**Plug-in on-delay timer relay, four changeover poles**

**Who needs it and why**
- Panel builders and maintenance electricians, who must delay the start of pumps, valves and motor contactors after control power comes on.

**What it does**
- When the supply is applied it waits for the set time, then changes over all four poles. Removing the supply returns and resets it.
- Delay adjustable from 0.5 to 10 s, within 5% of full scale at every mark.
- Set by fingers from the front and read in place; the setting stays put.
- Shows at the front whether the supply is on and whether the output has switched.

**Electrical**
- Supply: 24 V DC, 85 to 110%, either polarity, at most 1.5 W.
- Each pole: 3 A at 250 V AC, 50 Hz, resistive. An outside fuse clears faults.
- 1,500 V for one minute between supply and contacts.

**Must fit**
- Standard 14-blade relay socket: blades 2.2 to 2.6 mm wide, 0.5 mm thick, 6.4 mm long.
- Four columns, 4.4 mm apart. The rows, in order, are break, make, common and supply, spaced 4.1, 6.3 and 6.35 mm. The two supply blades are 13.2 mm apart.
- Existing hold-down clips and panel adapters: body within 21.5 x 28 mm.

**Size and mass**
- At most 70 mm long overall, blades included.
- At most 45 g; often only the socket holds it, with the blades horizontal.

**Environment and service**
- -10 to 50 °C in a control cabinet; IP40.
- Pulled out by hand with the supply off, without tools, and replaced whole.

**Business**
- 300,000 a year.
- Mid-priced: cost matters, but a relay that fails to switch costs the customer far more.
- Processes and suppliers are open.

# The design

**What has to share 21.5 x 28 mm**

Four 250 V circuits, a 24 V supply and a timer must fit on a footprint that I can't enlarge. Solid-state outputs lose at once: at about 1 V across each closed pole, four poles at 3 A make 12 W in a sealed box. So I need metal contacts and a magnet.

I make the case 21.2 x 27.5 mm at its rim with 1.2 mm walls, which leaves 18.8 x 25.1 mm inside. The timer can't stand beside the relay. Behind the break contacts' rivets only about 2.6 mm is left to the case wall, and a potentiometer body is 6.8 mm high. I stack them instead: relay at the plug end, a shelf 32 mm above the plug face, then the board, then the dial. Length is the one direction with slack.

The coil could stand along the plug's axis or lie across it. Standing, its armature would move the contacts along the blades, and every fixed blade would need its top folded over. Lying across, the contacts face each other sideways. The break blade stays flat, and the make blade needs only a 1.29 mm crank.

**Getting the common past the make row**

The obvious moving contact is a spring leaf fixed to the common blade and pushed by a card, with no loose wires. The socket forbids it: the make row stands between the common row and the contact gap. So the leaves ride on the armature, in a moulded carrier, and a flexible lead joins each to its common blade. This costs eight solder joints. The longest lead is 36 mm of 0.2 mm² copper, about 3 mΩ, so 3 A wastes only some 27 mW in it.

Each leaf is phosphor bronze, 2.4 x 0.16 mm, with 8 mm free between carrier and contact. Its stiffness is 3EI/L³ = 3 x 110,000 x 0.00082 / 512 = 0.53 N/mm. The armature swings 2.8°, which is 0.83 mm at the contact's 17 mm radius. Of this, 0.21 mm relaxes the leaf, 0.35 mm crosses the gap and 0.27 mm bends the leaf the other way. The forces are 0.11 N on the break contact and 0.14 N on the make contact.

Poles are 1.8 mm apart at the plug and 2 mm apart between leaves, but only 1.2 mm at the fixed blades' shoulders. Barriers on the base part the fixed blades, and fins on the carrier part the moving side. An apron 0.8 mm thick lies between the leaves and the steel armature.

**A magnet that still pulls when hot**

The return spring is stretched by 3.1 mm at 0.85 N/mm, so it pulls about 2.65 N at a 2.8 mm arm: 7.4 N mm. Four leaves at 0.11 N and 17 mm push back with 7.5 N mm, so the armature rests on the break contacts and needs no separate back stop.

The coil has 6,050 turns of 0.071 mm wire and 825 Ω. About 21.6 V reaches it after the bridge and driver, giving 26 mA and 158 ampere-turns. Hot and at 85% supply, that falls to about 103. I estimate 10.6 N mm of magnetic torque there, against 7.8 N mm wanted by spring and leads as the break contacts part. Thicker wire filling the same groove would pull harder, but would also draw more current and make more heat.

The core is 4 mm across with a 7.2 mm pole, which gives the air gap more than three times the core's area. Yoke, core and armature are soft steel, annealed and nickel-plated.

**Counting the delay**

Charging one capacitor for 10 s through 500 kΩ takes some 20 µF, hence an electrolytic, with its leakage and wide tolerance. I let a small oscillator run and count 8,192 periods; 10 s then needs only 1.2 ms a period. A trimmer sets full scale, and a bridge accepts either polarity.

The potentiometer has a 6 mm flatted shaft, its own friction and end stops. Its 280° carry eleven ticks. Evenly spaced they would be 0.95 s apart, which nobody can read off, so they stand at 0.5 s and at each whole second. The dial has to cover the ticks to be large enough for fingers, so it is clear polycarbonate, 19 mm across. That passes the LEDs by 0.3 mm.

The figures 1 to 9 lie under the dial, outside their ticks, where the pointer doesn't cover them. Between the first two ticks there is only 1.8 mm for a figure, and "0.5" is 3.3 mm wide; so 0.5 and 10 stand in the scale plate's lower corners, clear of the dial. Ticks and figures are stamped into the plate, to be filled with black ink that isn't in the model yet.

**What 300,000 a year asks of the shapes**

Mould and die costs spread thinly at this volume.

- The base is glass-filled PBT, which holds the blades in place when warm. The case is flame-retardant ABS. Its 0.5° draft, on a core almost 50 mm long, takes the inside width down to 18.1 mm at the board; the board is therefore 17.8 mm wide.
- The nylon support has three ribbed walls, four pegs for the base and two snap hooks for the board.
- All fourteen blades are 0.5 mm brass from progressive dies, with one common plug end and shoulder. They are tin-plated.
- Contacts and core are cold headed. The carrier is moulded round its leaves.
- I buy the potentiometer, LEDs, spacers, M2 screw, lock washer and coil tape.

**From the plug upward**

1. Rivet the contacts to their blades, and solder leads to the common and supply blades. Push all blades into the base from inside and stake them.
2. Wind the bobbin, and rivet the core through it into the yoke. Hang the armature and hook on the spring.
3. Lower this motor onto two taper dowels and drive the one screw from the plug face, where the socket will cover it.
4. Press the leads into the carrier's comb, solder them to the leaves, and set gap and pull-in by bending the fixed blades and the spring's anchor.
5. Fit the support, solder four link wires to the board, snap it down and trim the time.
6. Slide the case on until two catches enter its windows. Glue in the scale plate and press on the dial.

**Against the brief**

- Socket: met. Fourteen blades, 2.6 x 0.5 x 6.4 mm, on the given pattern; the uneven rows bar reversed insertion. The width is at its upper limit, so its tolerance, tin included, must lie wholly below 2.6 mm.
- Body: met, 21.2 x 27.5 mm at the rim, its largest place, against 21.5 x 28 mm.
- Length: met, 63.3 mm from blade tips to dial, of the 70 mm allowed.
- Mass: met, about 35 g. Even 45 g acting at the dial's end, 57 mm out, gives 25 N mm. Lying the worse way, over the 13.2 mm between the outer columns, that is 1.9 N. I've drawn no latch to the socket; whether its weakest grip holds this has to be asked of its maker.
- Delay and accuracy: to be tested. With the potentiometer's 20% tolerance and some end resistance I expect 0.41 to 0.70 s at the first tick. That is within 2% of full scale, but a large part of the reading. The marks between depend on the potentiometer's linearity, which I still have to specify.
- Setting: to be tested; fingers turn the dial and the potentiometer's friction has to hold it, but its least torque isn't fixed yet.
- Reading in place: to be tested. The figures are 1.5 mm high. At 350 mm that is 1.5 / 350 = 0.0043 rad, or 15 minutes of arc, where normal sight needs 5. But most are read through the dial, perhaps in a dim cabinet, and that has to be tried.
- Indication: one LED for supply and one for output are in place, but not the circuit that lights them; to be tested with it.
- Supply power: met by my estimate, 1.1 W at 110% against 1.5 W; the coil's branch takes 29 mA x 26.4 V = 0.77 W of it, and about 0.1 W more when its copper is at -10 °C.
- Either polarity: to be tested; the bridge, like the rest of the timer's circuit, isn't drawn on the board, and has to be laid out first.
- Working from 85% supply: to be tested hot.
- Return and reset when the supply goes: to be tested.
- 3 A a pole: to be tested for temperature rise, and for switching at 250 V over the 0.35 mm gap. The leaf narrows to 0.22 mm² beside its keying hole.
- 1,500 V: to be tested. This is basic insulation only, so the 24 V side isn't protectively separated.
- IP40: to be tested. The gap under the dial is 0.6 mm and there is no gasket.
- -10 to 50 °C: to be tested.
- Pulling out by the case: to be tested, since the two catches take the whole pull. Their strength has to be worked out against the socket's tightest grip. If they let go, the case comes off in the hand and bares contacts that may still carry 250 V when the 24 V is off. Ledges that wedge on the windows' edges would take up the case's play, but would spread its walls under the pull. So the ledges slope 10° the other way, and the windows' edges with them, and the pull draws the walls in. The case keeps 0.2 mm of play along the plug, which the catches need to enter.
- Cost and 300,000 a year: not costed, and the labour for sixteen soldered wire joints a relay isn't worked out. The magnet's anneal comes from an outside heat treater.

That anneal is my largest dependence. Without it I estimate 6.4 N mm hot at 85% supply, too little to pull in. The winding is also tight, filling 93% of its groove with the thickest grade 1 enamel. The coil's wrapped ends pass 0.5 mm from the yoke, so the magnet's frame counts as part of the 24 V side. When the armature is closed, only nickel plate parts it from the core. About 18 N mm of spring, leaves and leads must overcome the remanence, which I put at 2 N mm.

design.py (build123d, millimetres) builds the pieces and their assembly, and ends with product, the parts list, where each made piece names the folder of its shop programs. Its other words: bodies: what moves as one, the first standing still; joins: how the copies of a body hold; joints: a tree, each at 0 in the pose drawn; after: joints that move first; holds_by: the pair that keeps a setting, or hand, or load; flexible: thin and springy; stops: copies that meet at the end of a range; followers: pushed along until they touch; springs: their two ends; order: each copy with the way it comes from, and how far; show: about six seconds of the product at work; stands: false if it is held, hung or bolted down; mounted: what a wall, door or bench holds; set: formed after fitting; flexes: a piece that bends as the hinge; in_place: wound, tied or threaded where it sits; yearly: how many are made in a year; spec: the ratings, loads, sizes and flows of such a product; tools: tool points with their payload; harnesses: wires and cables with their ends, holds and runs, cut to length. Part 1 of 2:

FILE: design.py
"""Plug-in 14-pin on-delay timer relay: 24 V DC, 0.5 to 10 s, four changeover poles of 3 A at 250 V.

Blades 1-4 break, 5-8 make, 9-12 are the commons, 13 and 14 the supply.
Sizes are in the plug's frame: origin in the middle of the base's face, y up, z toward the dial.
"""
from math import cos, degrees, pi, radians, sin, sqrt, tan

from build123d import *


DRAFT = 0.5
SLOPE = tan(radians(DRAFT))
PLAY, CUT_PLAY, CRUSH = 0.2, 0.3, 0.2  # across a moulded fit, across a stamped one, and the bite of crush ribs
SIDES = (1, -1)
ON_Z = (Align.CENTER, Align.CENTER, Align.MIN)
FROM_Y = (Align.CENTER, Align.MIN)

# Plug face: "relay 14 blade", for a "relay socket 14"
PITCH, BLADE_W, BLADE_T, BLADE_OUT = 4.4, 2.6, 0.5, 6.4
COLUMNS = [k * PITCH for k in (1.5, 0.5, -0.5, -1.5)]
BREAK_Y = 9.35
MAKE_Y = BREAK_Y - 4.1
COMMON_Y = MAKE_Y - 6.3
SUPPLY_Y = COMMON_Y - 6.35
POLE_PINS = [(x, y) for y in (BREAK_Y, MAKE_Y, COMMON_Y) for x in COLUMNS]
SUPPLY_PINS = [(s * COLUMNS[0], SUPPLY_Y) for s in SIDES]
STANDOFF = 0.4  # ribs and bosses, which sit on the socket
TIP_Z, TIP_R = -STANDOFF - BLADE_OUT, 1.2
EYE_L, EYE_W, EYE_Z = 2.1, 1.2, -5
LUG_W, LUG_H, LUG_Z = 1.2, 0.35, -0.8
SHOULDER_W, SOLDER_W, SOLDER_TOP, SOLDER_HOLE_Z = 3.2, 2.2, 6, 4.7
SLOT_PLAY, FLARE = 0.12, 0.3  # round a blade's plug end, and the lead-in of slots and holes

# Case
CASE_W, CASE_H, CASE_R, FRONT_Z, WALL = 21.2, 27.5, 0.8, 52.2, 1.2
WINDOW_H, WINDOW_L, WINDOW_Z = 4.1, 2.3, 3.8
KEY_W, LEAD_IN_H, RIM_LAND = 4.7, 8.4, 0.4
FRAME_H, FRAME_L, PAD_H, PAD_L, PAD_Z, FRAME_DEPTH = 11.2, 5.4, 8.8, 3, 38.6, 0.25
FRONT_T, HUB_HOLE, LED_HOLE, FUNNEL_D = 1.7, 9.6, 3.2, 4.1

# Base
FLANGE_W, FLANGE_H, FLANGE_T, FLANGE_R, FLOOR_Z = 20.8, 27.2, 1, 0.9, 3
SPIGOT_W, SPIGOT_H = CASE_W - 2 * WALL - PLAY, CASE_H - 2 * WALL - PLAY
NOTCH_H, NOTCH_Y, CATCH_H, CATCH_OUT, CATCH_WALL = 6, -1.05, 3.8, 0.6, 0.9
CATCH_RAKE = tan(radians(10))  # ledge and window's edge hook into each other, so that a pull draws the case's walls in
CATCH_Z = WINDOW_Z - WINDOW_L / 2 + PLAY - CATCH_OUT * CATCH_RAKE  # at the nose, which must pass over the window's inner edge
RIB_W, RIB_L, RIB_Y = 0.9, 12.8, 4.3
EDGE_RIB_W, EDGE_RIB_L, EDGE_RIB_X = 1.1, 15, 8.7
BOSS_D, WELL_D, WELL_DEPTH, SCREW_Y = 4.4, 8, 2.4, -6.85
EJECTOR_D, EJECTOR_DEPTH = 1.8, 0.1
EJECTORS = [(k * PITCH, 12.2) for k in (-1, 0, 1)] + [(x, 2.6) for x in COLUMNS] + [(x, -12.3) for x, _ in SUPPLY_PINS]
SEAT_W, SEAT_Z, DOWEL_D = 9.8, 4.5, 1.6
BARRIER_T, BARRIER_Y, BARRIER_Z, LOW_BARRIER_Z = 0.95, 11, 10.6, 7
SHIELD_FROM, SHIELD_TO, SHIELD_Z = -3.6, 9.8, 8.5
SCREW_D, SCREW_L, SCREW_HOLE, HEAD_D, HEAD_H, WASHER_D, WASHER_T = 2, 5, 2.4, 4, 1.6, 4.4, 0.5
RECESS_L, RECESS_W, RECESS_DEPTH = 2.8, 0.6, 1.2

# Magnet
YOKE_T, YOKE_W, YOKE_R, BACK_Y = 1.2, 13, 0.6, -11.6
FOOT_W, FOOT_Y, FOOT_TOP, COLLAR_H = 7.8, SCREW_Y + 3, 8.5, 0.8
COIL_Z, POLE_Y, HINGE_Z, SWING = 16, 4.2, 24.7, 2.8
EAR_W, EAR_L = 1.8, 0.8
ANCHOR_W, ANCHOR_L, NECK_W = 2.4, 4.4, 1.8
ANCHOR_SLOT, ANCHOR_ROOT, ANCHOR_CUT, RELIEF = 1.2, -7.9, 7, 0.6
ANCHOR_Y = ANCHOR_ROOT + YOKE_R + YOKE_T
CORE_D, POLE_D, POLE_T, STUB_D = 4, 7.2, 1, 3
CORE_RIVET = (4, 0.45, 0.2)  # closing head across and high, play of the shank before it is upset
BOBBIN_Y = BACK_Y + YOKE_T
CORE_L = POLE_Y - POLE_T - BOBBIN_Y
BOBBIN_L = CORE_L - PLAY
CHEEK_D, CHEEK_T, BARREL_D, WINDING_D, SKEIN_D = 14.2, 0.8, 5.85, 13.7, 0.3
TAPE_W, TAPE_T = 11, 0.1
COIL_VOLTS = 21.6  # behind the fuse, the bridge and the driver
COIL_TURNS, COIL_WIRE, COIL_OHMS = 6050, 0.071, 825  # 158 ampere-turns; 103 when hot and at 85% of the supply
TAG_D, TAG_L, TAG_FOOT, TAG_SUNK, TAG_FIT, TAG_BLOCK, TAG_WEB = 1, 8, 2.4, 3.4, 0.01, 2.35, 4
TAG_X, TAG_LEVEL = (YOKE_W + CUT_PLAY + TAG_BLOCK) / 2, CHEEK_T - TAG_BLOCK / 2 - 0.05
ARMATURE_T, ARMATURE_L, ARMATURE_HEEL = 1, 12.3, 1.7
SPRING_D, SPRING_WIRE, SPRING_ARM = 3.6, 0.4, 2.8
LOOP_R = (SPRING_D - SPRING_WIRE) / 2
LOOP_RISE = LOOP_R - sqrt((LOOP_R - SPRING_WIRE / 2) ** 2 - (NECK_W / 2) ** 2)  # each hook bears on its neck's far corners, and arches over them
SPRING_Y = ANCHOR_Y - YOKE_T - LOOP_RISE
SPRING_L = POLE_Y + ARMATURE_T - SPRING_ARM * tan(radians(SWING)) + LOOP_RISE - SPRING_Y

# Contact set; places on armature, carrier and leaves are measured from the hinge
CONTACT_D, CONTACT_H, DOME_H, SHANK_D, CONTACT_GAP = 2, 0.45, 0.1, 1, 0.35
CONTACT_WIRE = 0.9
CONTACT_RIVET = (1.5, 0.3, SHANK_D - CONTACT_WIRE)
LEAF_W, LEAF_T, LEAF_TAIL, LEAF_ARM, LEAF_NOSE, LEAF_LIFT = 2.4, 0.16, 1.4, 17, 1.4, 2.7
MOVING_Y = BREAK_Y - BLADE_T / 2 - 2 * CONTACT_H - LEAF_T / 2
LEAF_STEP = (MOVING_Y - POLE_Y - LEAF_ARM * sin(radians(SWING))) / cos(radians(SWING)) - LEAF_LIFT
CONTACT_Z = HINGE_Z - LEAF_ARM * cos(radians(SWING)) + (LEAF_LIFT + LEAF_STEP) * sin(radians(SWING))
CONTACT_TOP = CONTACT_Z + 1.5
MAKE_STEP = 2 * MOVING_Y - BREAK_Y - CONTACT_GAP - MAKE_Y
MAKE_CRANK = dict(at=4, step=MAKE_STEP, angle=45, radius=0.6)
LEAF_CRANK = dict(at=10, step=LEAF_STEP, angle=20, radius=0.6)
LEAF_PRELOAD = 1.7  # degrees: 0.21 at the contact, 0.11 N; the overtravel gives the make contact 0.14 N
CARRIER_W, CARRIER_FROM, CARRIER_TO, CARRIER_H = 17.4, 4.5, 9, 2.7
APRON_FROM, APRON_TO, APRON_T, APRON_DRAFT = -ARMATURE_HEEL, ARMATURE_L + 1.1, 0.8, 0.07
FIN_T, FIN_H, COMB_L, COMB_SLOT, LEAD_LIFT = 0.8, 3.3, 1.2, 0.9, LEAF_LIFT + 0.35
LEAF_FLEX = degrees((LEAF_ARM * radians(SWING) - CONTACT_GAP) / (LEAF_ARM - CARRIER_TO))
STUD_D, STUD_X, STUD_AT = 1.5, 4, 5.2
STUD_HEAD = (2.3, 0.5, 0.2)

# Timer and its support
SHELF_W, SHELF_H, SHELF_R, SHELF_T, SHELF_Z = 18, 24.2, 0.8, 1, 32
SKIRT_T, SKIRT_Y, NOTCH_X = 1, -9.3, 4
LEG_W, LEG_X, LEG_Y, LOW_LEG_Y, POST_D, PEG_D, PEG_L, PEG_TIP = 1.9, 8, 11, -4.7, 1.4, 1.4, 1.3, 0.5
LEGS = [(s * LEG_X, y) for s in SIDES for y in (LEG_Y, LOW_LEG_Y)]
POSTS = [(s * x, y) for s in SIDES for x, y in ((SHELF_W / 2 - SHELF_R, SHELF_H / 2 - SHELF_R), (LEG_X, LOW_LEG_Y))]
HOOK_X, HOOK_W, HOOK_T, BARB = 8, 3, 0.9, 0.5
BOARD_W, BOARD_H, BOARD_T, BOARD_R, BOARD_Z = 17.8, 24, 1, 0.5, 39.2
BOARD_TOP = BOARD_Z + BOARD_T
HOOK_Z = BOARD_TOP + PLAY
POT_W, POT_L, POT_H, POT_PIN_Y, POT_PITCH, POT_LUG_X = 9.8, 12, 6.8, -7, 2.5, 4.4
SHAFT_D, SHAFT_FLAT, SHAFT_L, FLAT_L, DIAL_TURN = 6, 4.5, 15, 6, 280
LEDS = [(s * 5.8, 9.7) for s in SIDES]
LED_D, LED_L, LED_PITCH, SPACER_D, SPACER_L = 3, 5.2, 2.54, 4, 7
SUPPLY_PADS, COIL_PADS = ([(s * 7.3, y) for s in SIDES] for y in (SUPPLY_Y, -10.4))

# Dial and scale
DIAL_D, DIAL_H, DIAL_Z = 19, 3.7, FRONT_Z + 0.6
SERRATIONS, SERRATION_DEPTH, SERRATION_H, DIAL_EDGE = 240, 0.06, 3, 0.4
DIAL_WALL, HUB_WALL, HUB_L, HUB_RIB, HUB_RIB_L = 1, 1.3, 5.4, 0.4, 2
SCALE_W, SCALE_H, SCALE_T = 17.9, 24.2, 0.3
TICKS = [0.5, *range(1, 11)]  # seconds
TICK_L, TICK_W, TICK_R, TICK_DEPTH = 0.8, 0.3, 5.6, 0.15
FIGURE_W, FIGURE_H, FIGURE_STEP, FIGURE_R, STROKE, STROKE_DEPTH = 0.7, 1.3, 1.2, 7.2, 0.2, 0.1  # width and height between the strokes' middles
END_FIGURES = {"0.5": (-6.9, -9.6), "10": (6.9, -9.6)}  # outside the dial
STROKES = {  # each from one place to another on a keypad with 1 at lower left and 9 at upper right
    "0": "17 79 93 31", "1": "28", "2": "79 96 64 41 13", "3": "79 93 31 46", "4": "74 46 93", "5": "97 74 46 63 31",
    "6": "97 71 13 36 64", "7": "79 93", "8": "17 79 93 31 46", "9": "64 47 79 93 31", ".": "22"}


def plug_plane(z):
    return Plane.XY.offset(z)


def cranked(outline, thickness, at, step, angle, radius):
    """Strip of this outline, centred on z = 0, that steps up at y = at."""
    box = outline.bounding_box()
    with BuildPart() as strip:
        with BuildSketch(Plane.YZ):
            with BuildLine():
                FilletPolyline((box.min.Y - 1, 0), (at, 0), (at + step / tan(radians(angle)), step), (box.max.Y + 1, step), radius=radius + thickness / 2)
                offset(amount=thickness / 2)
            make_face()
        extrude(amount=box.size.X, both=True)
        extrude(outline, amount=step + thickness, both=True, mode=Mode.INTERSECT)
    return strip.part


def make_case():
    length = FRONT_Z - FLANGE_T
    with BuildPart() as case:
        with BuildSketch(plug_plane(FLANGE_T)):
            Rectangle(CASE_W, CASE_H)
        extrude(amount=length, taper=DRAFT)
        fillet(case.edges().sort_by(SortBy.LENGTH)[-4:], CASE_R)
        fillet(case.edges().group_by(Axis.Z)[-1], 0.2)
        with BuildSketch(plug_plane(FLANGE_T)):
            RectangleRounded(CASE_W - 2 * WALL, CASE_H - 2 * WALL, CASE_R)
        extrude(amount=length - FRONT_T, taper=DRAFT, mode=Mode.SUBTRACT)
        fillet(case.edges(Select.LAST).group_by(Axis.Z)[-1], 0.3)
        with BuildSketch(plug_plane(FRONT_Z - FRONT_T)), GridLocations(0, BOARD_H, 1, 2):  # ribs that keep board and support from lifting off
            Rectangle(1.1, 1.6)
        extrude(amount=BOARD_TOP + CUT_PLAY - FRONT_Z + FRONT_T, taper=DRAFT)
        with Locations((0, CASE_H / 2, 0)):
            Box(KEY_W + PLAY, 3 * WALL, FLOOR_Z + PLAY, align=ON_Z, mode=Mode.SUBTRACT)
        with BuildSketch(Plane.XZ):  # lead-ins for the catches
            inner = CASE_W / 2 - WALL - 0.05
            Polygon((inner, FLANGE_T), (CASE_W / 2 - RIM_LAND, FLANGE_T), (inner, FLANGE_T + WALL), align=None)
            mirror(about=Plane.YZ)
        extrude(amount=LEAD_IN_H / 2, both=True, mode=Mode.SUBTRACT)
        low, high = WINDOW_Z - WINDOW_L / 2, WINDOW_Z + WINDOW_L / 2
        with BuildSketch(Plane.XZ):  # latch windows, whose lower edges slope as the catches' ledges do
            Polygon((inner, low), (CASE_W / 2, low - (CASE_W / 2 - inner) * CATCH_RAKE), (CASE_W / 2, high), (inner, high), align=None)
            mirror(about=Plane.YZ)
        extrude(amount=WINDOW_H / 2, both=True, mode=Mode.SUBTRACT)
        for s in SIDES:  # framed pad
            wall = Plane((s * CASE_W / 2, 0, FLANGE_T), x_dir=(0, s, 0), z_dir=(s, 0, SLOPE))
            with BuildSketch(wall.offset(-FRAME_DEPTH)), Locations((0, PAD_Z - FLANGE_T)):
                Rectangle(FRAME_H - 2 * FRAME_DEPTH, FRAME_L - 2 * FRAME_DEPTH)
            with BuildSketch(wall), Locations((0, PAD_Z - FLANGE_T)):
                Rectangle(FRAME_H, FRAME_L)
            loft(ruled=True, mode=Mode.SUBTRACT)
            with BuildSketch(wall.offset(-FRAME_DEPTH)), Locations((0, PAD_Z - FLANGE_T)):
                Rectangle(PAD_H + FRAME_DEPTH, PAD_L + FRAME_DEPTH)
            extrude(amount=FRAME_DEPTH, taper=25)
        with BuildSketch(plug_plane(FRONT_Z)):  # recess for the scale plate
            RectangleRounded(SCALE_W + CUT_PLAY, SCALE_H + CUT_PLAY, 0.9)
        extrude(amount=-SCALE_T, mode=Mode.SUBTRACT)
        with BuildSketch(plug_plane(FRONT_Z - SCALE_T)):
            Circle(TICK_R + TICK_L / 2 + 0.4)
        extrude(amount=-TICK_DEPTH, mode=Mode.SUBTRACT)
        with BuildSketch(plug_plane(FRONT_Z)):
            add(front_holes())
        extrude(amount=-FRONT_T, mode=Mode.SUBTRACT)
        with Locations(plug_plane(FRONT_Z - FRONT_T)), Locations(LEDS):  # funnels that find the LEDs
            Cone(FUNNEL_D / 2, LED_HOLE / 2, 0.7, align=ON_Z, mode=Mode.SUBTRACT)
    return case.part


def front_holes():
    with BuildSketch() as holes:
        Circle(HUB_HOLE / 2)
        with Locations(LEDS):
            Circle(LED_HOLE / 2)
    return holes.sketch


def half_round_rib(length, width):
    with BuildPart() as rib:
        with Locations((0, RIB_Y, width / 2 - STANDOFF)):
            Cylinder(width / 2, length, rotation=(90, 0, 90))
        fillet(rib.edges().filter_by(GeomType.CIRCLE), 0.4 * width)
    return rib.part


def blade_slot():
    """The plug end passes freely; only the edges of the blade's shoulder are gripped."""
    with BuildPart() as slot:
        Box(BLADE_W + SLOT_PLAY, BLADE_T + SLOT_PLAY, 2 * FLOOR_Z)
        with BuildSketch(Plane.YZ):
            Polygon((0, FLANGE_T), (BLADE_T / 2, FLANGE_T), (BLADE_T / 2, FLOOR_Z - FLARE), ((BLADE_T + FLARE) / 2, FLOOR_Z), (0, FLOOR_Z), align=None)
            mirror(about=Plane.YZ)
        extrude(amount=(SHOULDER_W + SLOT_PLAY / 2) / 2, both=True)
    return slot.part


def make_base():
    with BuildPart() as base:
        with BuildSketch():
            RectangleRounded(FLANGE_W, FLANGE_H, FLANGE_R)
            with Locations([(s * FLANGE_W / 2, NOTCH_Y) for s in SIDES]):
                Rectangle(FLANGE_W - SPIGOT_W, NOTCH_H, mode=Mode.SUBTRACT)
        extrude(amount=FLANGE_T)
        fillet([e for e in base.edges().group_by(Axis.Z)[0] if abs(e.center().Y - NOTCH_Y) > NOTCH_H], 0.2)
        with BuildSketch(plug_plane(FLANGE_T)):  # spigot inside the case, with the key tab
            RectangleRounded(SPIGOT_W, SPIGOT_H, CASE_R)
            Rectangle(KEY_W, FLANGE_H / 2, align=FROM_Y)
        extrude(amount=FLOOR_Z - FLANGE_T)
        root, nose, ledge, tip = SPIGOT_W / 2 - 0.1, SPIGOT_W / 2 + CATCH_OUT, CATCH_Z, WINDOW_Z + WINDOW_L / 2
        with BuildSketch(Plane.XZ):  # ramped catches
            Polygon((root, ledge + (nose - root) * CATCH_RAKE), (nose, ledge), (nose, ledge + 0.8), (root, tip), align=None)
            mirror(about=Plane.YZ)
        extrude(amount=CATCH_H / 2, both=True)
        with BuildSketch(plug_plane(FLOOR_Z)), Locations((0, SHIELD_FROM)), GridLocations(SPIGOT_W - CATCH_WALL, 0, 2, 1):
            Rectangle(CATCH_WALL, SHIELD_TO - SHIELD_FROM, align=FROM_Y)  # shields between the outer poles and the windows
        extrude(amount=SHIELD_Z - FLOOR_Z, taper=DRAFT)
        chamfer(base.edges().group_by(Axis.Z)[-1], 0.25)

        with GridLocations(PITCH, 0, 3, 1):
            add(half_round_rib(RIB_L, RIB_W))
        with GridLocations(2 * EDGE_RIB_X, 0, 2, 1):
            add(half_round_rib(EDGE_RIB_L, EDGE_RIB_W))
        with BuildSketch(), Locations(SUPPLY_PINS):
            Circle(BOSS_D / 2)
        extrude(amount=-STANDOFF)
        fillet(base.edges(Select.LAST).group_by(Axis.Z)[0], 0.15)
        with BuildSketch(), Locations(EJECTORS):
            Circle(EJECTOR_D / 2)
        extrude(amount=EJECTOR_DEPTH, mode=Mode.SUBTRACT)

        for start, top in ((POLE_Y - 0.5, BARRIER_Z), (FOOT_Y + 0.5, LOW_BARRIER_Z)):  # pole barriers
            with BuildSketch(plug_plane(FLOOR_Z)), Locations((0, start)), GridLocations(PITCH, 0, 3, 1):
                Rectangle(BARRIER_T, BARRIER_Y - start, align=FROM_Y)
            extrude(amount=top - FLOOR_Z, taper=DRAFT)
        with BuildSketch(plug_plane(FLOOR_Z)), Locations((0, SCREW_Y)):  # seat for the yoke's foot, walled off from the blades
            Rectangle(SEAT_W, WELL_D)
        extrude(amount=LOW_BARRIER_Z - FLOOR_Z, taper=DRAFT)
        with BuildSketch(plug_plane(SEAT_Z)), Locations((0, FOOT_Y + CUT_PLAY / 2 - WELL_D)):
            Rectangle(FOOT_W + CUT_PLAY, WELL_D, align=FROM_Y)
        extrude(amount=LOW_BARRIER_Z - SEAT_Z, mode=Mode.SUBTRACT)
        with Locations((0, SCREW_Y, SEAT_Z)), GridLocations(FOOT_W, 0, 2, 1):  # taper dowels, tight in the foot's notches when it is down
            Cone(DOWEL_D / 2, DOWEL_D / 2 - FLARE, LOW_BARRIER_Z - SEAT_Z, align=ON_Z)
        with Locations((0, SCREW_Y, 0)):
            Cylinder(WELL_D / 2, WELL_DEPTH, align=ON_Z, mode=Mode.SUBTRACT)
            Cylinder(SCREW_HOLE / 2, SEAT_Z, align=ON_Z, mode=Mode.SUBTRACT)
        with Locations(POLE_PINS + SUPPLY_PINS):
            add(blade_slot(), mode=Mode.SUBTRACT)
        with Locations(plug_plane(FLOOR_Z)), Locations(LEGS):
            CounterSinkHole(PEG_D / 2, PEG_D / 2 + FLARE, PEG_L + PEG_TIP + 0.1)
    return base.part


def blade_outline(top, hole, width=SHOULDER_W):
    """The plug end, a shoulder that seats inside the base, and a hole for the contact or wire."""
    with BuildSketch() as outline:
        with Locations((0, TIP_Z)):
            Rectangle(BLADE_W, FLOOR_Z - TIP_Z, align=FROM_Y)
        with Locations((0, FLANGE_T)):
            Rectangle(SHOULDER_W, FLOOR_Z - FLANGE_T, align=FROM_Y)
            Rectangle(width, top - FLANGE_T, align=FROM_Y)
        fillet(outline.vertices().group_by(Axis.Y)[0], TIP_R)
        fillet(outline.vertices().group_by(Axis.Y)[-1], 0.6)
        with Locations((0, EYE_Z)):
            SlotOverall(EYE_L, EYE_W, rotation=90, mode=Mode.SUBTRACT)
        with Locations((0, hole)):
            Circle(SHANK_D / 2, mode=Mode.SUBTRACT)
    return outline.sketch


def break_blank():
    return extrude(blade_outline(CONTACT_TOP, CONTACT_Z), BLADE_T / 2, both=True)


def cranked_blank():
    return cranked(blade_outline(CONTACT_TOP, CONTACT_Z), BLADE_T, **MAKE_CRANK)


def solder_blank():
    return extrude(blade_outline(SOLDER_TOP, SOLDER_HOLE_Z, SOLDER_W), BLADE_T / 2, both=True)


def staked(blank, face=0):
    """A lug is pushed up out of the blade, against the base's face."""
    with BuildPart() as blade:
        add(blank)
        for level, mode in ((BLADE_T / 2, Mode.ADD), (-BLADE_T / 2, Mode.SUBTRACT)):
            with BuildSketch(Plane.YZ):
                with BuildLine():
                    Polyline((LUG_Z, level), (face, level), (face, level + LUG_H))
                    TangentArc((face, level + LUG_H), (LUG_Z, level), tangent=(-1, 0))
                make_face()
            extrude(amount=LUG_W / 2, both=True, mode=mode)
    return blade.part


def make_break_blade():
    return staked(break_blank())


def make_make_blade():
    return staked(cranked_blank())


def make_common_blade():
    return staked(solder_blank())


def make_supply_blade():
    return staked(solder_blank(), -STANDOFF)


def contact_head():
    with BuildPart() as head:
        with BuildSketch(Plane.XZ):
            with BuildLine():
                rim = (CONTACT_D / 2, CONTACT_H - DOME_H)
                Polyline((0, CONTACT_H), (0, 0), (CONTACT_D / 2, 0), rim)
                TangentArc((0, CONTACT_H), rim, tangent=(1, 0))
            make_face()
        revolve(axis=Axis.Z)
    return head.part


def rivet(d, grip, head, upset):
    """A shank below z = 0 that fills its hole, with its closing head; or the thinner, plain one that gives both."""
    head_d, head_h, play = head
    steps = [(d, grip), (head_d, head_h)] if upset else [(d - play, (d**2 * grip + head_d**2 * head_h) / (d - play) ** 2)]
    with BuildPart() as shank:
        for level, (across, length) in zip((0, -grip), steps):
            with BuildSketch(plug_plane(level)):
                Circle(across / 2)
            extrude(amount=-length)
    return shank.part


def make_fixed_contact(upset=True):
    with BuildPart() as contact:
        add(contact_head())
        add(rivet(SHANK_D, BLADE_T, CONTACT_RIVET, upset))
    return contact.part


def make_moving_contact():
    """Its second face is coined from the tail, through the leaf."""
    with BuildPart() as contact:
        with Locations((0, 0, LEAF_T / 2)):
            add(contact_head())
        Cylinder(SHANK_D / 2, LEAF_T)
        mirror(about=Plane.XY)
    return contact.part


def spring_anchor():
    """A tongue along y from the hinge's level, necked for the spring's hook."""
    with BuildSketch() as tongue:
        with Locations((0, YOKE_R)):
            Rectangle(ANCHOR_W, ANCHOR_L - YOKE_R, align=FROM_Y)
        fillet(tongue.vertices().group_by(Axis.Y)[-1], 0.6)
        with Locations([(s * (NECK_W / 2 + 0.7), SPRING_ARM) for s in SIDES]):
            Circle(0.7, mode=Mode.SUBTRACT)
    return tongue.sketch


def anchor_window():
    with BuildSketch() as window, Locations((0, -RELIEF)):
        RectangleRounded(ANCHOR_W + 2 * ANCHOR_SLOT, ANCHOR_CUT + RELIEF, 0.5, align=FROM_Y)
        Rectangle(ANCHOR_W, RELIEF, align=FROM_Y, mode=Mode.SUBTRACT)
    return window.sketch


def make_yoke():
    """Foot, back and leg; the leg's end is the hinge, and the spring's anchor is bent up out of the leg."""
    leg_z = HINGE_Z - YOKE_T
    with BuildPart() as yoke:
        with BuildSketch(Plane.YZ):
            with BuildLine():
                outer = FilletPolyline((FOOT_Y, SEAT_Z), (BACK_Y, SEAT_Z), (BACK_Y, HINGE_Z), (POLE_Y + EAR_L, HINGE_Z), radius=YOKE_R + YOKE_T)
                inner = FilletPolyline((FOOT_Y, SEAT_Z + YOKE_T), (BOBBIN_Y, SEAT_Z + YOKE_T), (BOBBIN_Y, leg_z), (POLE_Y + EAR_L, leg_z), radius=YOKE_R)
                Line(outer @ 0, inner @ 0)
                Line(outer @ 1, inner @ 1)
            make_face()
        extrude(amount=YOKE_W / 2, both=True)
        with BuildSketch(Plane.XZ), Locations([(s * (FOOT_W + YOKE_W) / 2, 0) for s in SIDES]):
            RectangleRounded(YOKE_W, 2 * FOOT_TOP, 1)
        extrude(amount=-BACK_Y, mode=Mode.SUBTRACT)
        with BuildSketch(plug_plane(HINGE_Z)):
            with Locations((0, POLE_Y)):
                Rectangle(YOKE_W - 2 * EAR_W, EAR_L, align=FROM_Y)
            with Locations((0, ANCHOR_ROOT)):
                add(anchor_window())
        extrude(amount=-YOKE_T, mode=Mode.SUBTRACT)
        with BuildSketch(Plane.XZ.offset(-ANCHOR_ROOT)), Locations((0, leg_z)):
            Rectangle(ANCHOR_W, YOKE_T, align=FROM_Y)
        revolve(axis=Axis((0, ANCHOR_ROOT, HINGE_Z + YOKE_R), (1, 0, 0)), revolution_arc=90)
        with BuildSketch(Plane.XZ.offset(-ANCHOR_Y)), Locations((0, HINGE_Z)):
            add(spring_anchor())
        extrude(amount=YOKE_T)
        with Locations(Plane.XZ.offset(-BACK_Y)), Locations((0, COIL_Z)):
            Hole(STUB_D / 2, YOKE_T)
        with Locations((0, SCREW_Y, SEAT_Z)), GridLocations(FOOT_W, 0, 2, 1):  # notches for the base's dowels
            Cylinder(DOWEL_D / 2, YOKE_T, align=ON_Z, mode=Mode.SUBTRACT)
        with Locations((0, SCREW_Y, SEAT_Z)):  # drawn collar, tapped M2
            Cylinder((SCREW_D + YOKE_T) / 2, YOKE_T + COLLAR_H, align=ON_Z)
            Cylinder(SCREW_D / 2, YOKE_T + COLLAR_H, align=ON_Z, mode=Mode.SUBTRACT)
    return yoke.part


def make_core(upset=True):
    with BuildPart() as core:
        Cylinder(CORE_D / 2, CORE_L, align=ON_Z)
        with Locations((0, 0, CORE_L)):
            Cylinder(POLE_D / 2, POLE_T, align=ON_Z)
        fillet(core.edges().sort_by(Axis.Z)[-1], 0.2)
        add(rivet(STUB_D, YOKE_T, CORE_RIVET, upset))
    return core.part


def winding_room(d):
    """The groove between the bobbin's drafted cheeks, out to the diameter d."""
    flare = (d - BARREL_D) * SLOPE
    low, high = CHEEK_T + (CHEEK_D - BARREL_D) * SLOPE, BOBBIN_L - CHEEK_T - (CHEEK_D - BARREL_D) * SLOPE
    with BuildSketch(Plane.XZ) as room:
        Polygon((BARREL_D / 2, low), (d / 2, low - flare), (d / 2, high + flare), (BARREL_D / 2, high), align=None)
        fillet(room.vertices().group_by(Axis.X)[0], 0.25)
    return room.sketch


def make_bobbin():
    """Two blocks on the back cheek hold the tags, and straddle the yoke against turning."""
    top = TAG_FOOT + TAG_SUNK
    tags = [(s * TAG_X, TAG_LEVEL) for s in SIDES]
    with BuildPart() as bobbin:
        Cylinder(CHEEK_D / 2, BOBBIN_L, align=ON_Z)
        revolve(winding_room(CHEEK_D), Axis.Z, mode=Mode.SUBTRACT)
        with BuildSketch(Plane.XZ), Locations(tags):
            Rectangle(TAG_BLOCK, TAG_BLOCK)
        extrude(amount=-top, taper=DRAFT)
        with BuildSketch(Plane.XZ):  # web from the cheek to the blocks
            Rectangle(2 * TAG_X, TAG_LEVEL + TAG_BLOCK / 2, align=FROM_Y)
        extrude(amount=-TAG_WEB, taper=DRAFT)
        with BuildSketch(plug_plane(BOBBIN_L)), PolarLocations(BARREL_D / 2, 4):  # pips, as the core's head has crushed them
            Circle(0.4)
        extrude(amount=PLAY)
        with BuildSketch(Plane.XZ.offset(-top)), Locations(tags):
            Circle((TAG_D - TAG_FIT) / 2)
        extrude(amount=TAG_SUNK, mode=Mode.SUBTRACT)
        for s in SIDES:
            with BuildSketch(plug_plane((1 - s) * BOBBIN_L / 2)):
                Circle((CORE_D + PLAY / 2) / 2 + SLOPE * BOBBIN_L / 2)
            extrude(amount=s * BOBBIN_L / 2, taper=DRAFT, mode=Mode.SUBTRACT)
    return bobbin.part


def make_winding():
    """Its two skeined ends run over the cheek and are wrapped round the tags."""
    with BuildPart() as winding:
        revolve(winding_room(WINDING_D), Axis.Z)
        for s in SIDES:
            wrap = Vector(s * TAG_X, TAG_FOOT + TAG_SUNK + 1.2, TAG_LEVEL)
            start, end = Vector(s * 4.7, 4.2, CHEEK_T + 0.45), wrap + (0, 0, TAG_D / 2 + SKEIN_D / 2 + 0.02)
            with BuildSketch(Plane(start, z_dir=end - start)):
                Circle(SKEIN_D / 2)
            extrude(amount=(end - start).length)
            with BuildSketch(Plane(wrap, z_dir=(0, 1, 0))):
                Circle(TAG_D / 2 + SKEIN_D)
                Circle(TAG_D / 2 + 0.015, mode=Mode.SUBTRACT)
            extrude(amount=0.8, both=True)
    return winding.part


def make_coil_tape():
    """Two turns round the winding, clear of its ends."""
    with BuildPart() as tape:
        with BuildSketch(plug_plane(BOBBIN_L - CHEEK_T - 0.1)):
            Circle(WINDING_D / 2 + TAPE_T)
            Circle(WINDING_D / 2, mode=Mode.SUBTRACT)
        extrude(amount=-TAPE_W)
    return tape.part


def make_coil_tag():
    with BuildPart() as tag:
        Cylinder(TAG_D / 2, TAG_L, align=ON_Z)
        chamfer(tag.edges().sort_by(Axis.Z)[0], 0.1)
        with BuildSketch(plug_plane(TAG_L)):
            Circle(0.8 * TAG_D)
        extrude(amount=-0.4)
    return tag.part


def armature_outline():
    """The hinge is the x axis; the notches take the yoke's ears."""
    with BuildSketch() as outline:
        with Locations((0, -ARMATURE_HEEL)):
            RectangleRounded(YOKE_W, ARMATURE_L + ARMATURE_HEEL, 0.8, align=FROM_Y)
        with Locations([(s * YOKE_W / 2, YOKE_T / 2) for s in SIDES]):
            Rectangle(2 * EAR_W + CUT_PLAY, YOKE_T + CUT_PLAY, mode=Mode.SUBTRACT)
        add(spring_anchor(), rotation=180)
        with Locations([(s * STUD_X, STUD_AT) for s in SIDES]):
            Circle(STUD_D / 2, mode=Mode.SUBTRACT)
    return outline.sketch


def make_armature():
    with BuildPart() as armature:
        extrude(armature_outline(), ARMATURE_T)
    return armature.part


def make_return_spring():
    """An extension spring, hooked round the necks of yoke and armature."""
    with BuildPart() as spring:
        with BuildSketch(plug_plane(2 * LOOP_R)):  # the room of its coils
            Circle(SPRING_D / 2)
            Circle(SPRING_D / 2 - SPRING_WIRE, mode=Mode.SUBTRACT)
        extrude(amount=SPRING_L - 4 * LOOP_R)
        with BuildSketch(Plane.XZ), Locations((0, SPRING_L / 2)):  # the hooks, drawn shut
            SlotOverall(SPRING_L + SPRING_WIRE, SPRING_D - 0.1, rotation=90)
            SlotOverall(SPRING_L - SPRING_WIRE, SPRING_D - 2 * SPRING_WIRE, rotation=90, mode=Mode.SUBTRACT)
        extrude(amount=SPRING_WIRE / 2, both=True)
    return spring.part


def leaf_outline(arm):
    with BuildSketch() as outline:
        with Locations((0, LEAF_TAIL)):
            RectangleRounded(LEAF_W, arm + LEAF_NOSE - LEAF_TAIL, 0.6, align=FROM_Y)
        with Locations((0, arm), (0, (CARRIER_FROM + CARRIER_TO) / 2)):  # contact, key in the carrier
            Circle(SHANK_D / 2, mode=Mode.SUBTRACT)
    return outline.sketch


def make_leaf():
    return cranked(leaf_outline(LEAF_ARM), LEAF_T, **LEAF_CRANK)


def make_carrier(upset=True):
    """Moulded round the leaves. The apron covers the armature, fins part the poles, and the comb grips the leads behind their joints."""
    edge, root, top = ARMATURE_T + APRON_T, ARMATURE_T + APRON_T + APRON_DRAFT, ARMATURE_T + CARRIER_H
    with BuildPart() as carrier:
        with BuildSketch(Plane.YZ):
            Polygon((APRON_FROM, ARMATURE_T), (APRON_TO, ARMATURE_T), (APRON_TO, edge), (CARRIER_TO, root),
                    (CARRIER_TO, top), (CARRIER_FROM, top), (CARRIER_FROM, root), (APRON_FROM, edge), align=None)
        extrude(amount=CARRIER_W / 2, both=True)
        fillet(carrier.edges().group_by(Axis.Z)[-1], 0.3)
        with BuildSketch(plug_plane(ARMATURE_T)), GridLocations(PITCH, 0, 3, 1):
            flank = [(FIN_T / 2, APRON_FROM), (FIN_T / 2 + APRON_DRAFT, (CARRIER_FROM + CARRIER_TO) / 2), (FIN_T / 2, APRON_TO)]
            Polygon(*flank, *[(-x, y) for x, y in flank[::-1]], align=None)
        extrude(amount=FIN_H)
        with BuildSketch(Plane.XZ.offset(-APRON_FROM)):
            with Locations((0, ARMATURE_T)):
                Rectangle(CARRIER_W, FIN_H, align=FROM_Y)
                Rectangle(CARRIER_W - 2 * FIN_T, LEAF_LIFT - LEAF_T / 2 - ARMATURE_T, align=FROM_Y, mode=Mode.SUBTRACT)
                with GridLocations(PITCH, 0, 4, 1):
                    Rectangle(COMB_SLOT, FIN_H, align=FROM_Y, mode=Mode.SUBTRACT)
        extrude(amount=-COMB_L)
        chamfer([e for e in carrier.edges().group_by(Axis.Z)[-1].filter_by(Axis.Y) if e.center().Y < 0], 0.25)
        with Locations([(s * STUD_X, STUD_AT, ARMATURE_T) for s in SIDES]):
            add(rivet(STUD_D, ARMATURE_T, STUD_HEAD, upset))
        with Locations([(x, 0, LEAF_LIFT) for x in COLUMNS]):
            add(make_leaf(), mode=Mode.SUBTRACT)
    return carrier.part


def relay_room(reach):
    """The room inside the support's walls: open at the sides for the pole leads, and below for the yoke."""
    top, side, rib = SHELF_H / 2 - SKIRT_T, SHELF_W / 2 - SKIRT_T, LEG_X - LEG_W / 2
    upper, lower = LEG_Y - LEG_W / 2, LOW_LEG_Y + LEG_W / 2
    half = [(reach, -reach), (reach, SKIRT_Y), (side, SKIRT_Y), (side, lower - LEG_W), (rib, lower - LEG_W),
            (rib, lower), (reach, lower), (reach, upper), (rib, upper), (rib, top)]
    with BuildPart() as room:
        with BuildSketch(plug_plane(SHELF_Z)) as outline:
            Polygon(*half, *[(-x, y) for x, y in half[::-1]], align=None)
        with BuildSketch(plug_plane(FLOOR_Z)):
            offset(outline.sketch_local, SLOPE * (SHELF_Z - FLOOR_Z), kind=Kind.INTERSECTION)
        loft(ruled=True)
    return room.part


def make_support():
    """A shelf between relay and timer, on three ribbed walls that guide the case; posts over the ribs and two hooks hold the board."""
    shelf_top, ledge, spread = SHELF_Z + SHELF_T, HOOK_Z, 2 * SLOPE * (SHELF_Z + SHELF_T - FLOOR_Z)
    with BuildPart() as support:
        with BuildSketch(plug_plane(FLOOR_Z)):
            RectangleRounded(SHELF_W + spread, SHELF_H + spread, SHELF_R + spread / 2)
        extrude(amount=shelf_top - FLOOR_Z, taper=DRAFT)
        add(relay_room(SHELF_H), mode=Mode.SUBTRACT)
        with BuildSketch(plug_plane(SHELF_Z)):
            with Locations([(s * (NOTCH_X + SHELF_W / 2), SKIRT_Y - SHELF_H / 2) for s in SIDES]):  # the links are laid in here
                RectangleRounded(SHELF_W, SHELF_H, 0.6)
            with Locations([(s * (HOOK_X - 0.5), 0) for s in SIDES]):  # windows under the barbs
                Rectangle(1.2, HOOK_W + 0.4)
        extrude(amount=SHELF_T, mode=Mode.SUBTRACT)
        with BuildSketch(plug_plane(FLOOR_Z)), Locations(LEGS):  # pointed square pegs, whose corners crush in round holes
            RegularPolygon((PEG_D + CRUSH) / 2, 4, rotation=45)
        extrude(amount=-PEG_L)
        extrude(support.faces().group_by(Axis.Z)[0], PEG_TIP, taper=25)
        with BuildSketch(plug_plane(shelf_top)), Locations(POSTS):
            Circle(POST_D / 2)
        extrude(amount=BOARD_Z - shelf_top, taper=DRAFT)
        back = HOOK_X + HOOK_T
        arm = [(shelf_top, HOOK_X + 0.1, back + 0.1, HOOK_W + 0.15), (ledge, HOOK_X, back, HOOK_W)]
        barb = [(ledge, HOOK_X - BARB, back, HOOK_W), (ledge + 0.3, HOOK_X - BARB, back, HOOK_W), (ledge + 1.5, HOOK_X + 0.1, back, HOOK_W)]
        for s in SIDES:
            for sections in (arm, barb):
                for z, inner, outer, width in sections:
                    with BuildSketch(plug_plane(z)), Locations((s * (inner + outer) / 2, 0)):
                        Rectangle(outer - inner, width)
                loft(ruled=True)
    return support.part


def board_outline():
    with BuildSketch() as outline:
        RectangleRounded(BOARD_W, BOARD_H, BOARD_R)
        with Locations([(s * BOARD_W / 2, 0) for s in SIDES]):  # notches for the hooks
            RectangleRounded(BOARD_W - 2 * HOOK_X + 0.1, HOOK_W + 2 * BOARD_R - 0.3, BOARD_R, mode=Mode.SUBTRACT)
    return outline.sketch


def make_board():
    with BuildPart() as board:
        extrude(board_outline(), BOARD_T)
        with GridLocations(2 * POT_LUG_X, 0, 2, 1):
            Hole(2.2 / 2)
        with Locations((0, POT_PIN_Y)), GridLocations(POT_PITCH, 0, 3, 1):
            Hole(1 / 2)
        with Locations(LEDS), GridLocations(LED_PITCH, 0, 2, 1):
            Hole(0.9 / 2)
        with Locations(SUPPLY_PADS + COIL_PADS):
            Hole(0.6 / 2)
    return board.part


def make_pot():
    with BuildPart() as pot:
        with Locations((0, -0.5, 0)):
            Box(POT_W, POT_L, POT_H, align=ON_Z)
        with Locations((0, 0, 1)):
            Cylinder(SHAFT_D / 2, POT_H, align=ON_Z, mode=Mode.SUBTRACT)
        with BuildSketch(plug_plane(1)):
            with GridLocations(2 * POT_LUG_X, 0, 2, 1):
                Rectangle(0.4, 2)
            with Locations((0, POT_PIN_Y)), GridLocations(POT_PITCH, 0, 3, 1):
                Rectangle(0.8, 0.3)
        extrude(amount=-4)
        with Locations((0, POT_PIN_Y + 0.6, 1)), GridLocations(POT_PITCH, 0, 3, 1):
            Box(0.8, 1.5, 0.3, align=ON_Z)
    return pot.part


def shaft_section(grow=0):
    """The standard 6 mm flatted shaft."""
    with BuildSketch() as section:
        Circle(SHAFT_D / 2 + grow)
        with Locations((0, SHAFT_D / 2 - SHAFT_FLAT - grow)):
            Rectangle(2 * SHAFT_D, 2 * SHAFT_D, align=FROM_Y, mode=Mode.INTERSECT)
    return section.sketch


def make_pot_shaft():
    with BuildPart() as shaft:
        with Locations((0, 0, 1)):
            Cylinder(SHAFT_D / 2, SHAFT_L - FLAT_L - 1, align=ON_Z)
        with BuildSketch(plug_plane(SHAFT_L)):
            add(shaft_section())
        extrude(amount=-FLAT_L)
    return shaft.part


def make_led():
    """Its dome ends just proud of the scale plate."""
    with BuildPart() as led:
        with Locations((0, 0, SPACER_L)):
            Cylinder(LED_D / 2, LED_L, align=ON_Z)
            fillet(led.edges().sort_by(Axis.Z)[-1], 1.4)
            Cylinder(LED_D / 2 + 0.4, 1, align=ON_Z)
        with BuildSketch(plug_plane(SPACER_L)), GridLocations(LED_PITCH, 0, 2, 1):
            Rectangle(0.5, 0.5)
        extrude(amount=-SPACER_L - BOARD_T - 1)
    return led.part


def make_led_spacer():
    with BuildPart() as spacer:
        Cylinder(SPACER_D / 2, SPACER_L, align=ON_Z)
        with GridLocations(LED_PITCH, 0, 2, 1):
            Hole(0.8 / 2)
    return spacer.part


def make_dial():
    ceiling, seat, rim = DIAL_H - DIAL_WALL, BOARD_TOP + SHAFT_L - DIAL_Z, DIAL_D / 2 - SERRATION_DEPTH
    mouth = ceiling - HUB_L
    with BuildPart() as dial:
        with BuildSketch():
            Circle(rim - 0.01)
        extrude(amount=DIAL_H, taper=1)
        fillet(dial.edges().sort_by(Axis.Z)[-1], DIAL_EDGE)
        with BuildSketch():
            Circle(DIAL_D / 2 - 1.15)
        extrude(amount=ceiling, taper=1, mode=Mode.SUBTRACT)
        with BuildSketch(plug_plane(ceiling)):
            add(shaft_section(HUB_WALL))
        extrude(amount=-HUB_L, taper=1)
        fillet(dial.edges().filter_by_position(Axis.Z, ceiling - 0.01, ceiling + 0.01), 0.3)
        for z, grow in ((seat, 0), (mouth + FLARE, 0), (mouth, FLARE)):  # the bore's floor seats on the shaft, and keeps the rim off the case
            with BuildSketch(plug_plane(z)), Locations((0, PLAY / 2)):
                add(shaft_section(PLAY / 2 + grow))
        loft(ruled=True, mode=Mode.SUBTRACT)
        for angle in (30, 90, 150):  # three ramped crush ribs press the shaft's flat on the bore's
            for z, sunk in ((seat, 0), (seat - HUB_RIB_L, 0), (mouth + 2 * FLARE, HUB_RIB + 0.05)):
                with BuildSketch(plug_plane(z)), Locations((0, -CRUSH)), PolarLocations(SHAFT_D / 2 + HUB_RIB + sunk, 1, angle):
                    RegularPolygon(HUB_RIB, 3, rotation=180)
            loft(ruled=True)
        with BuildSketch(plug_plane(DIAL_H)), Locations((0, TICK_R - 2)):  # pointer, which ends at the ticks and leaves the figures free
            SlotOverall(5, 0.5, rotation=90)
        extrude(amount=-TICK_DEPTH, mode=Mode.SUBTRACT)
        with BuildSketch():  # the rim's fine serration
            Polygon(*[Vector(rim + k % 2 * SERRATION_DEPTH, 0).rotate(Axis.Z, k * 180 / SERRATIONS) for k in range(2 * SERRATIONS)], align=None)
            Circle(rim - DIAL_WALL / 2, mode=Mode.SUBTRACT)
        extrude(amount=SERRATION_H)
    return dial.part


def scale_outline():
    with BuildSketch() as outline:
        RectangleRounded(SCALE_W, SCALE_H, 0.8)
        add(front_holes(), mode=Mode.SUBTRACT)
    return outline.sketch


def tick_angle(seconds):
    """Clockwise from the first tick, at lower left."""
    return 90 + DIAL_TURN / 2 - DIAL_TURN * (seconds - TICKS[0]) / (TICKS[-1] - TICKS[0])


def figure(text):
    with BuildSketch() as strokes:
        for k, sign in enumerate(text):
            middle = (k - (len(text) - 1) / 2) * FIGURE_STEP
            for stroke in STROKES[sign].split():
                (x, y), (u, v) = [((int(n) - 1) % 3 - 1, (int(n) - 1) // 3 - 1) for n in stroke]
                with Locations((middle + (x + u) * FIGURE_W / 4, (y + v) * FIGURE_H / 4)):
                    Rectangle(abs(x - u) * FIGURE_W / 2 + STROKE, abs(y - v) * FIGURE_H / 2 + STROKE)
    return strokes.sketch


def make_scale_plate():
    with BuildPart() as plate:
        extrude(scale_outline(), SCALE_T)
        for level, mode in ((0, Mode.ADD), (SCALE_T, Mode.SUBTRACT)):  # ticks, sunk in the die
            with BuildSketch(plug_plane(level)):
                for seconds in TICKS:
                    with PolarLocations(TICK_R, 1, tick_angle(seconds)):
                        Rectangle(TICK_L + 2 * TICK_DEPTH, TICK_W + 2 * TICK_DEPTH)
            extrude(amount=-TICK_DEPTH, taper=45, mode=mode)
        with BuildSketch(plug_plane(SCALE_T)):  # figures
            for seconds in TICKS[1:-1]:
                with Locations(Vector(FIGURE_R, 0).rotate(Axis.Z, tick_angle(seconds))):
                    add(figure(str(seconds)))
            for text, place in END_FIGURES.items():
                with Locations(place):
                    add(figure(text))
        extrude(amount=-STROKE_DEPTH, mode=Mode.SUBTRACT)
    return plate.part


def make_screw():
    shank, rim, point = SCREW_D / 2, (HEAD_D / 2, 0.6 * HEAD_H), 0.25
    with BuildPart() as screw:
        with BuildSketch(Plane.XZ) as section:
            with BuildLine():
                Polyline((0, HEAD_H), (0, -SCREW_L), (shank - point, -SCREW_L), (shank, point - SCREW_L), (shank, 0), (HEAD_D / 2, 0), rim)
                TangentArc((0, HEAD_H), rim, tangent=(1, 0))
            make_face()
            fillet(section.vertices().group_by(Axis.X)[-1].sort_by(Axis.Y)[-1], 0.4)
        revolve(axis=Axis.Z)
        floor = HEAD_H - RECESS_DEPTH
        with BuildSketch(Plane.XZ, Plane.YZ):  # cross recess
            Polygon((-0.4, floor), (0.4, floor), (RECESS_L / 2, HEAD_H), (-RECESS_L / 2, HEAD_H), align=None)
        extrude(amount=RECESS_W / 2, both=True, mode=Mode.SUBTRACT)
        with Locations((0, 0, floor)):
            Cone(0.2, RECESS_L / 3, RECESS_DEPTH, align=ON_Z, mode=Mode.SUBTRACT)
    return screw.part


def make_lock_washer():
    """As the screw has pressed it flat."""
    with BuildPart() as washer:
        with BuildSketch():
            Circle(WASHER_D / 2)
            Circle((SCREW_D + 0.1) / 2, mode=Mode.SUBTRACT)
            Rectangle(0.2, WASHER_D, align=FROM_Y, mode=Mode.SUBTRACT)
        extrude(amount=WASHER_T)
    return washer.part

PLUG = Plane((0, 0, CASE_H / 2), x_dir=(-1, 0, 0), z_dir=(0, 1, 0)).location
BLADE = Plane((0, 0, 0), x_dir=(-1, 0, 0), z_dir=(0, 1, 0)).location
UP = Rot(-90, 0, 0)
COIL = PLUG * Pos(0, BOBBIN_Y, COIL_Z) * BLADE
ROCKER = PLUG * Pos(0, POLE_Y, HINGE_Z) * UP * Rot(SWING, 0, 0)

if __name__ == "__main__":
    break_blade, make_blade, common_blade, supply_blade = make_break_blade(), make_make_blade(), make_common_blade(), make_supply_blade()
    fixed_contact, moving_contact, leaf, tag = make_fixed_contact(), make_moving_contact(), make_leaf(), make_coil_tag()
    led, spacer = make_led(), make_led_spacer()
    assembly = Compound(children=[
        PLUG * make_base(),  # Base-1
        PLUG * make_case(),  # Case-1
        *[PLUG * Pos(x, BREAK_Y) * BLADE * break_blade for x in COLUMNS],  # Break blade
        *[PLUG * Pos(x, MAKE_Y) * BLADE * make_blade for x in COLUMNS],  # Make blade
        *[PLUG * Pos(x, COMMON_Y) * BLADE * common_blade for x in COLUMNS],  # Common blade
        *[PLUG * Pos(x, y) * BLADE * supply_blade for x, y in SUPPLY_PINS],  # Supply blade
        *[PLUG * Pos(x, BREAK_Y - BLADE_T / 2, CONTACT_Z) * Rot(90, 0, 0) * fixed_contact for x in COLUMNS],  # Fixed contact
        *[PLUG * Pos(x, MAKE_Y + MAKE_STEP + BLADE_T / 2, CONTACT_Z) * UP * fixed_contact for x in COLUMNS],  # Fixed contact
        PLUG * make_yoke(),  # Yoke-1
        COIL * make_core(),  # Core-1
        COIL * make_bobbin(),  # Bobbin-1
        COIL * make_winding(),  # Winding-1
        COIL * make_coil_tape(),  # Coil tape-1
        *[COIL * Pos(s * TAG_X, TAG_FOOT, TAG_LEVEL) * UP * tag for s in (-1, 1)],  # Coil tag
        ROCKER * make_armature(),  # Armature-1
        ROCKER * make_carrier(),  # Contact carrier-1
        *[ROCKER * Pos(x, 0, LEAF_LIFT) * leaf for x in COLUMNS],  # Contact leaf
        *[ROCKER * Pos(x, LEAF_ARM, LEAF_LIFT + LEAF_STEP) * moving_contact for x in COLUMNS],  # Moving contact
        PLUG * Pos(0, SPRING_Y, HINGE_Z + SPRING_ARM) * UP * make_return_spring(),  # Return spring-1
        PLUG * Pos(0, SCREW_Y, WELL_DEPTH - WASHER_T) * make_lock_washer(),  # Lock washer-1
        PLUG * Pos(0, SCREW_Y, WELL_DEPTH - WASHER_T) * Rot(180, 0, 20) * make_screw(),  # Screw-1
        PLUG * make_support(),  # Support-1
        PLUG * Pos(0, 0, BOARD_Z) * make_board(),  # Timer board-1
        PLUG * Pos(0, 0, BOARD_TOP) * make_pot(),  # Potentiometer-1
        PLUG * Pos(0, 0, BOARD_TOP) * make_pot_shaft(),  # Potentiometer shaft-1
        *[PLUG * Pos(x, y, BOARD_TOP) * spacer for x, y in LEDS],  # LED spacer
        PLUG * Pos(*LEDS[0], BOARD_TOP) * led,  # Output LED-1
        PLUG * Pos(*LEDS[1], BOARD_TOP) * led,  # Power LED-1
        PLUG * Pos(0, 0, FRONT_Z - SCALE_T) * make_scale_plate(),  # Scale plate-1
        PLUG * Pos(0, 0, DIAL_Z) * make_dial(),  # Dial-1
    ])


def point(x, y, z, frame=PLUG):
    return list((frame * Pos(x, y, z)).position)


def copies(name, numbers=(1, 2, 3, 4)):
    return [f"{name}-{n}" for n in numbers]


def put(names, way, travel):
    return {"put": names, "from": way, "travel": travel}


def soldered(copy, at, out):
    return {"on": copy, "by": "solder", "at": at, "out": out}


def wire(net, after, ends, run, size, amps, **more):
    return {"name": f"{net} lead", "after": after, "ends": dict(zip("ab", ends)),
            "runs": [["a", *run, "b"]], "wires": [[net, "a.1", "b.1", size, amps]], **more}


def pole_lead(n, x):
    """Fine-stranded. It comes with its common blade; once the motor is in, it is led past the coil and through the comb to the leaf's tail."""
    s, blade = x / abs(x), f"Common blade-{n}"
    if abs(x) > PITCH:
        length, out, route = 29.5, [-0.15 * s, 1, 0.05], [(7.95, -0.4, 16), (7.7, -0.4, 24.5), (7.4, 0.8, 28.3), (7, 3.6, 29.9), (6.7, 6.3, 28.8)]
    else:
        length, out, route = 36, [-0.65 * s, 0.75, -0.15], [(6.2, -2.1, 10.3), (7.9, -2.2, 15), (7.8, -2.2, 24), (6.7, -1.2, 28.3), (4.8, 2.4, 30.2), (2.7, 6.1, 28.9)]
    blade_end = soldered(blade, point(x, COMMON_Y, SOLDER_TOP), out)
    leaf_end = soldered(f"Contact leaf-{n}", point(x, LEAF_TAIL + 1.4, LEAD_LIFT, ROCKER), ALONG_LEAF) | {"after": "Screw-1"}
    comb = {"by": "Contact carrier-1", "at": point(x, APRON_FROM + COMB_L / 2, LEAD_LIFT, ROCKER), "along": ALONG_LEAF, "after": "Screw-1"}
    run = [length, *[point(s * u, y, z) for u, y, z in route], "comb", 2.5]
    return wire(f"COM{n}", blade, (blade_end, leaf_end), run, "AWG24 PTFE flex white", 3, holds={"comb": comb})


def link(net, after, copy, at, route, pad, length, colour):
    """Soldered to its blade or tag on the bench, and to the board last; its slack lies in a loop at the shelf."""
    s = at[0] / abs(at[0])
    board_end = {"board": "Timer board-1", "ref": pad, "out": REAR, "after": "@timer"}
    run = [length, *[point(s * u, y, z) for u, y, z in route]]
    return wire(net, after, (soldered(copy, point(*at), FRONT), board_end), run, f"AWG30 PTFE {colour}", 0.05)


SUPPLY_ROUTE = [(7.5, -7.6, 16), (7.4, -7.4, 24), (5, -5.5, 27), (3.8, -7.5, 29.5), (6.5, -10, 32.5)]
COIL_ROUTE = [(7.2, -11.5, 29.8), (5, -11.2, 32), (4.8, -9.2, 34), (6.6, -9.4, 36)]
TAG_TIPS = [(s * TAG_X, BOBBIN_Y + TAG_LEVEL, COIL_Z + TAG_FOOT + TAG_L) for s in SIDES]
POT = "rotary potentiometer 500k linear, 9 mm, 6 mm flatted shaft, with friction and end stops"
BLADES = copies("Break blade") + copies("Make blade") + copies("Common blade") + copies("Supply blade", (1, 2))
POLES = list(enumerate(COLUMNS, 1))
FRONT, REAR, ABOVE, BELOW = [0, 1, 0], [0, -1, 0], [0, 0, 1], [0, 0, -1]
OFF_ARMATURE = [0, sin(radians(SWING)), cos(radians(SWING))]
ALONG_LEAF = [0, cos(radians(SWING)), -sin(radians(SWING))]

product = {
    "name": "Plug-in 14-pin timer relay",
    "yearly": 300000,
    "pieces": {
        "Base": {"folder": "base", "material": "PBT-GF30 V0", "finish": "#2e2e33 plastic"},
        "Case": {"folder": "case", "material": "ABS V0", "finish": "#cdc2be plastic"},
        "Break blade": {"folder": "break_blade", "material": "brass C260", "finish": "tin", "set": True},
        "Make blade": {"folder": "make_blade", "material": "brass C260", "finish": "tin", "set": True},
        "Common blade": {"folder": "common_blade", "material": "brass C260", "finish": "tin", "set": True},
        "Supply blade": {"folder": "supply_blade", "material": "brass C260", "finish": "tin", "set": True},
        "Fixed contact": {"folder": "fixed_contact", "material": "fine silver", "finish": "silver", "set": True},
        "Moving contact": {"folder": "moving_contact", "material": "fine silver", "finish": "silver", "set": True},
        "Yoke": {"folder": "yoke", "material": "steel DC01", "finish": "nickel",
                 "threads": [{"male": False, "d": SCREW_D, "pitch": 0.4, "from": [0, SCREW_Y, SEAT_Z], "to": [0, SCREW_Y, SEAT_Z + YOKE_T + COLLAR_H]}]},
        "Core": {"folder": "core", "material": "cold-heading steel C10C", "finish": "nickel", "set": True},
        "Bobbin": {"folder": "bobbin", "material": "PBT-GF30 V0", "finish": "white plastic"},
        "Winding": {"folder": "winding", "material": "copper winding", "finish": "copper"},
        "Coil tag": {"folder": "coil_tag", "material": "brass C260", "finish": "tin"},
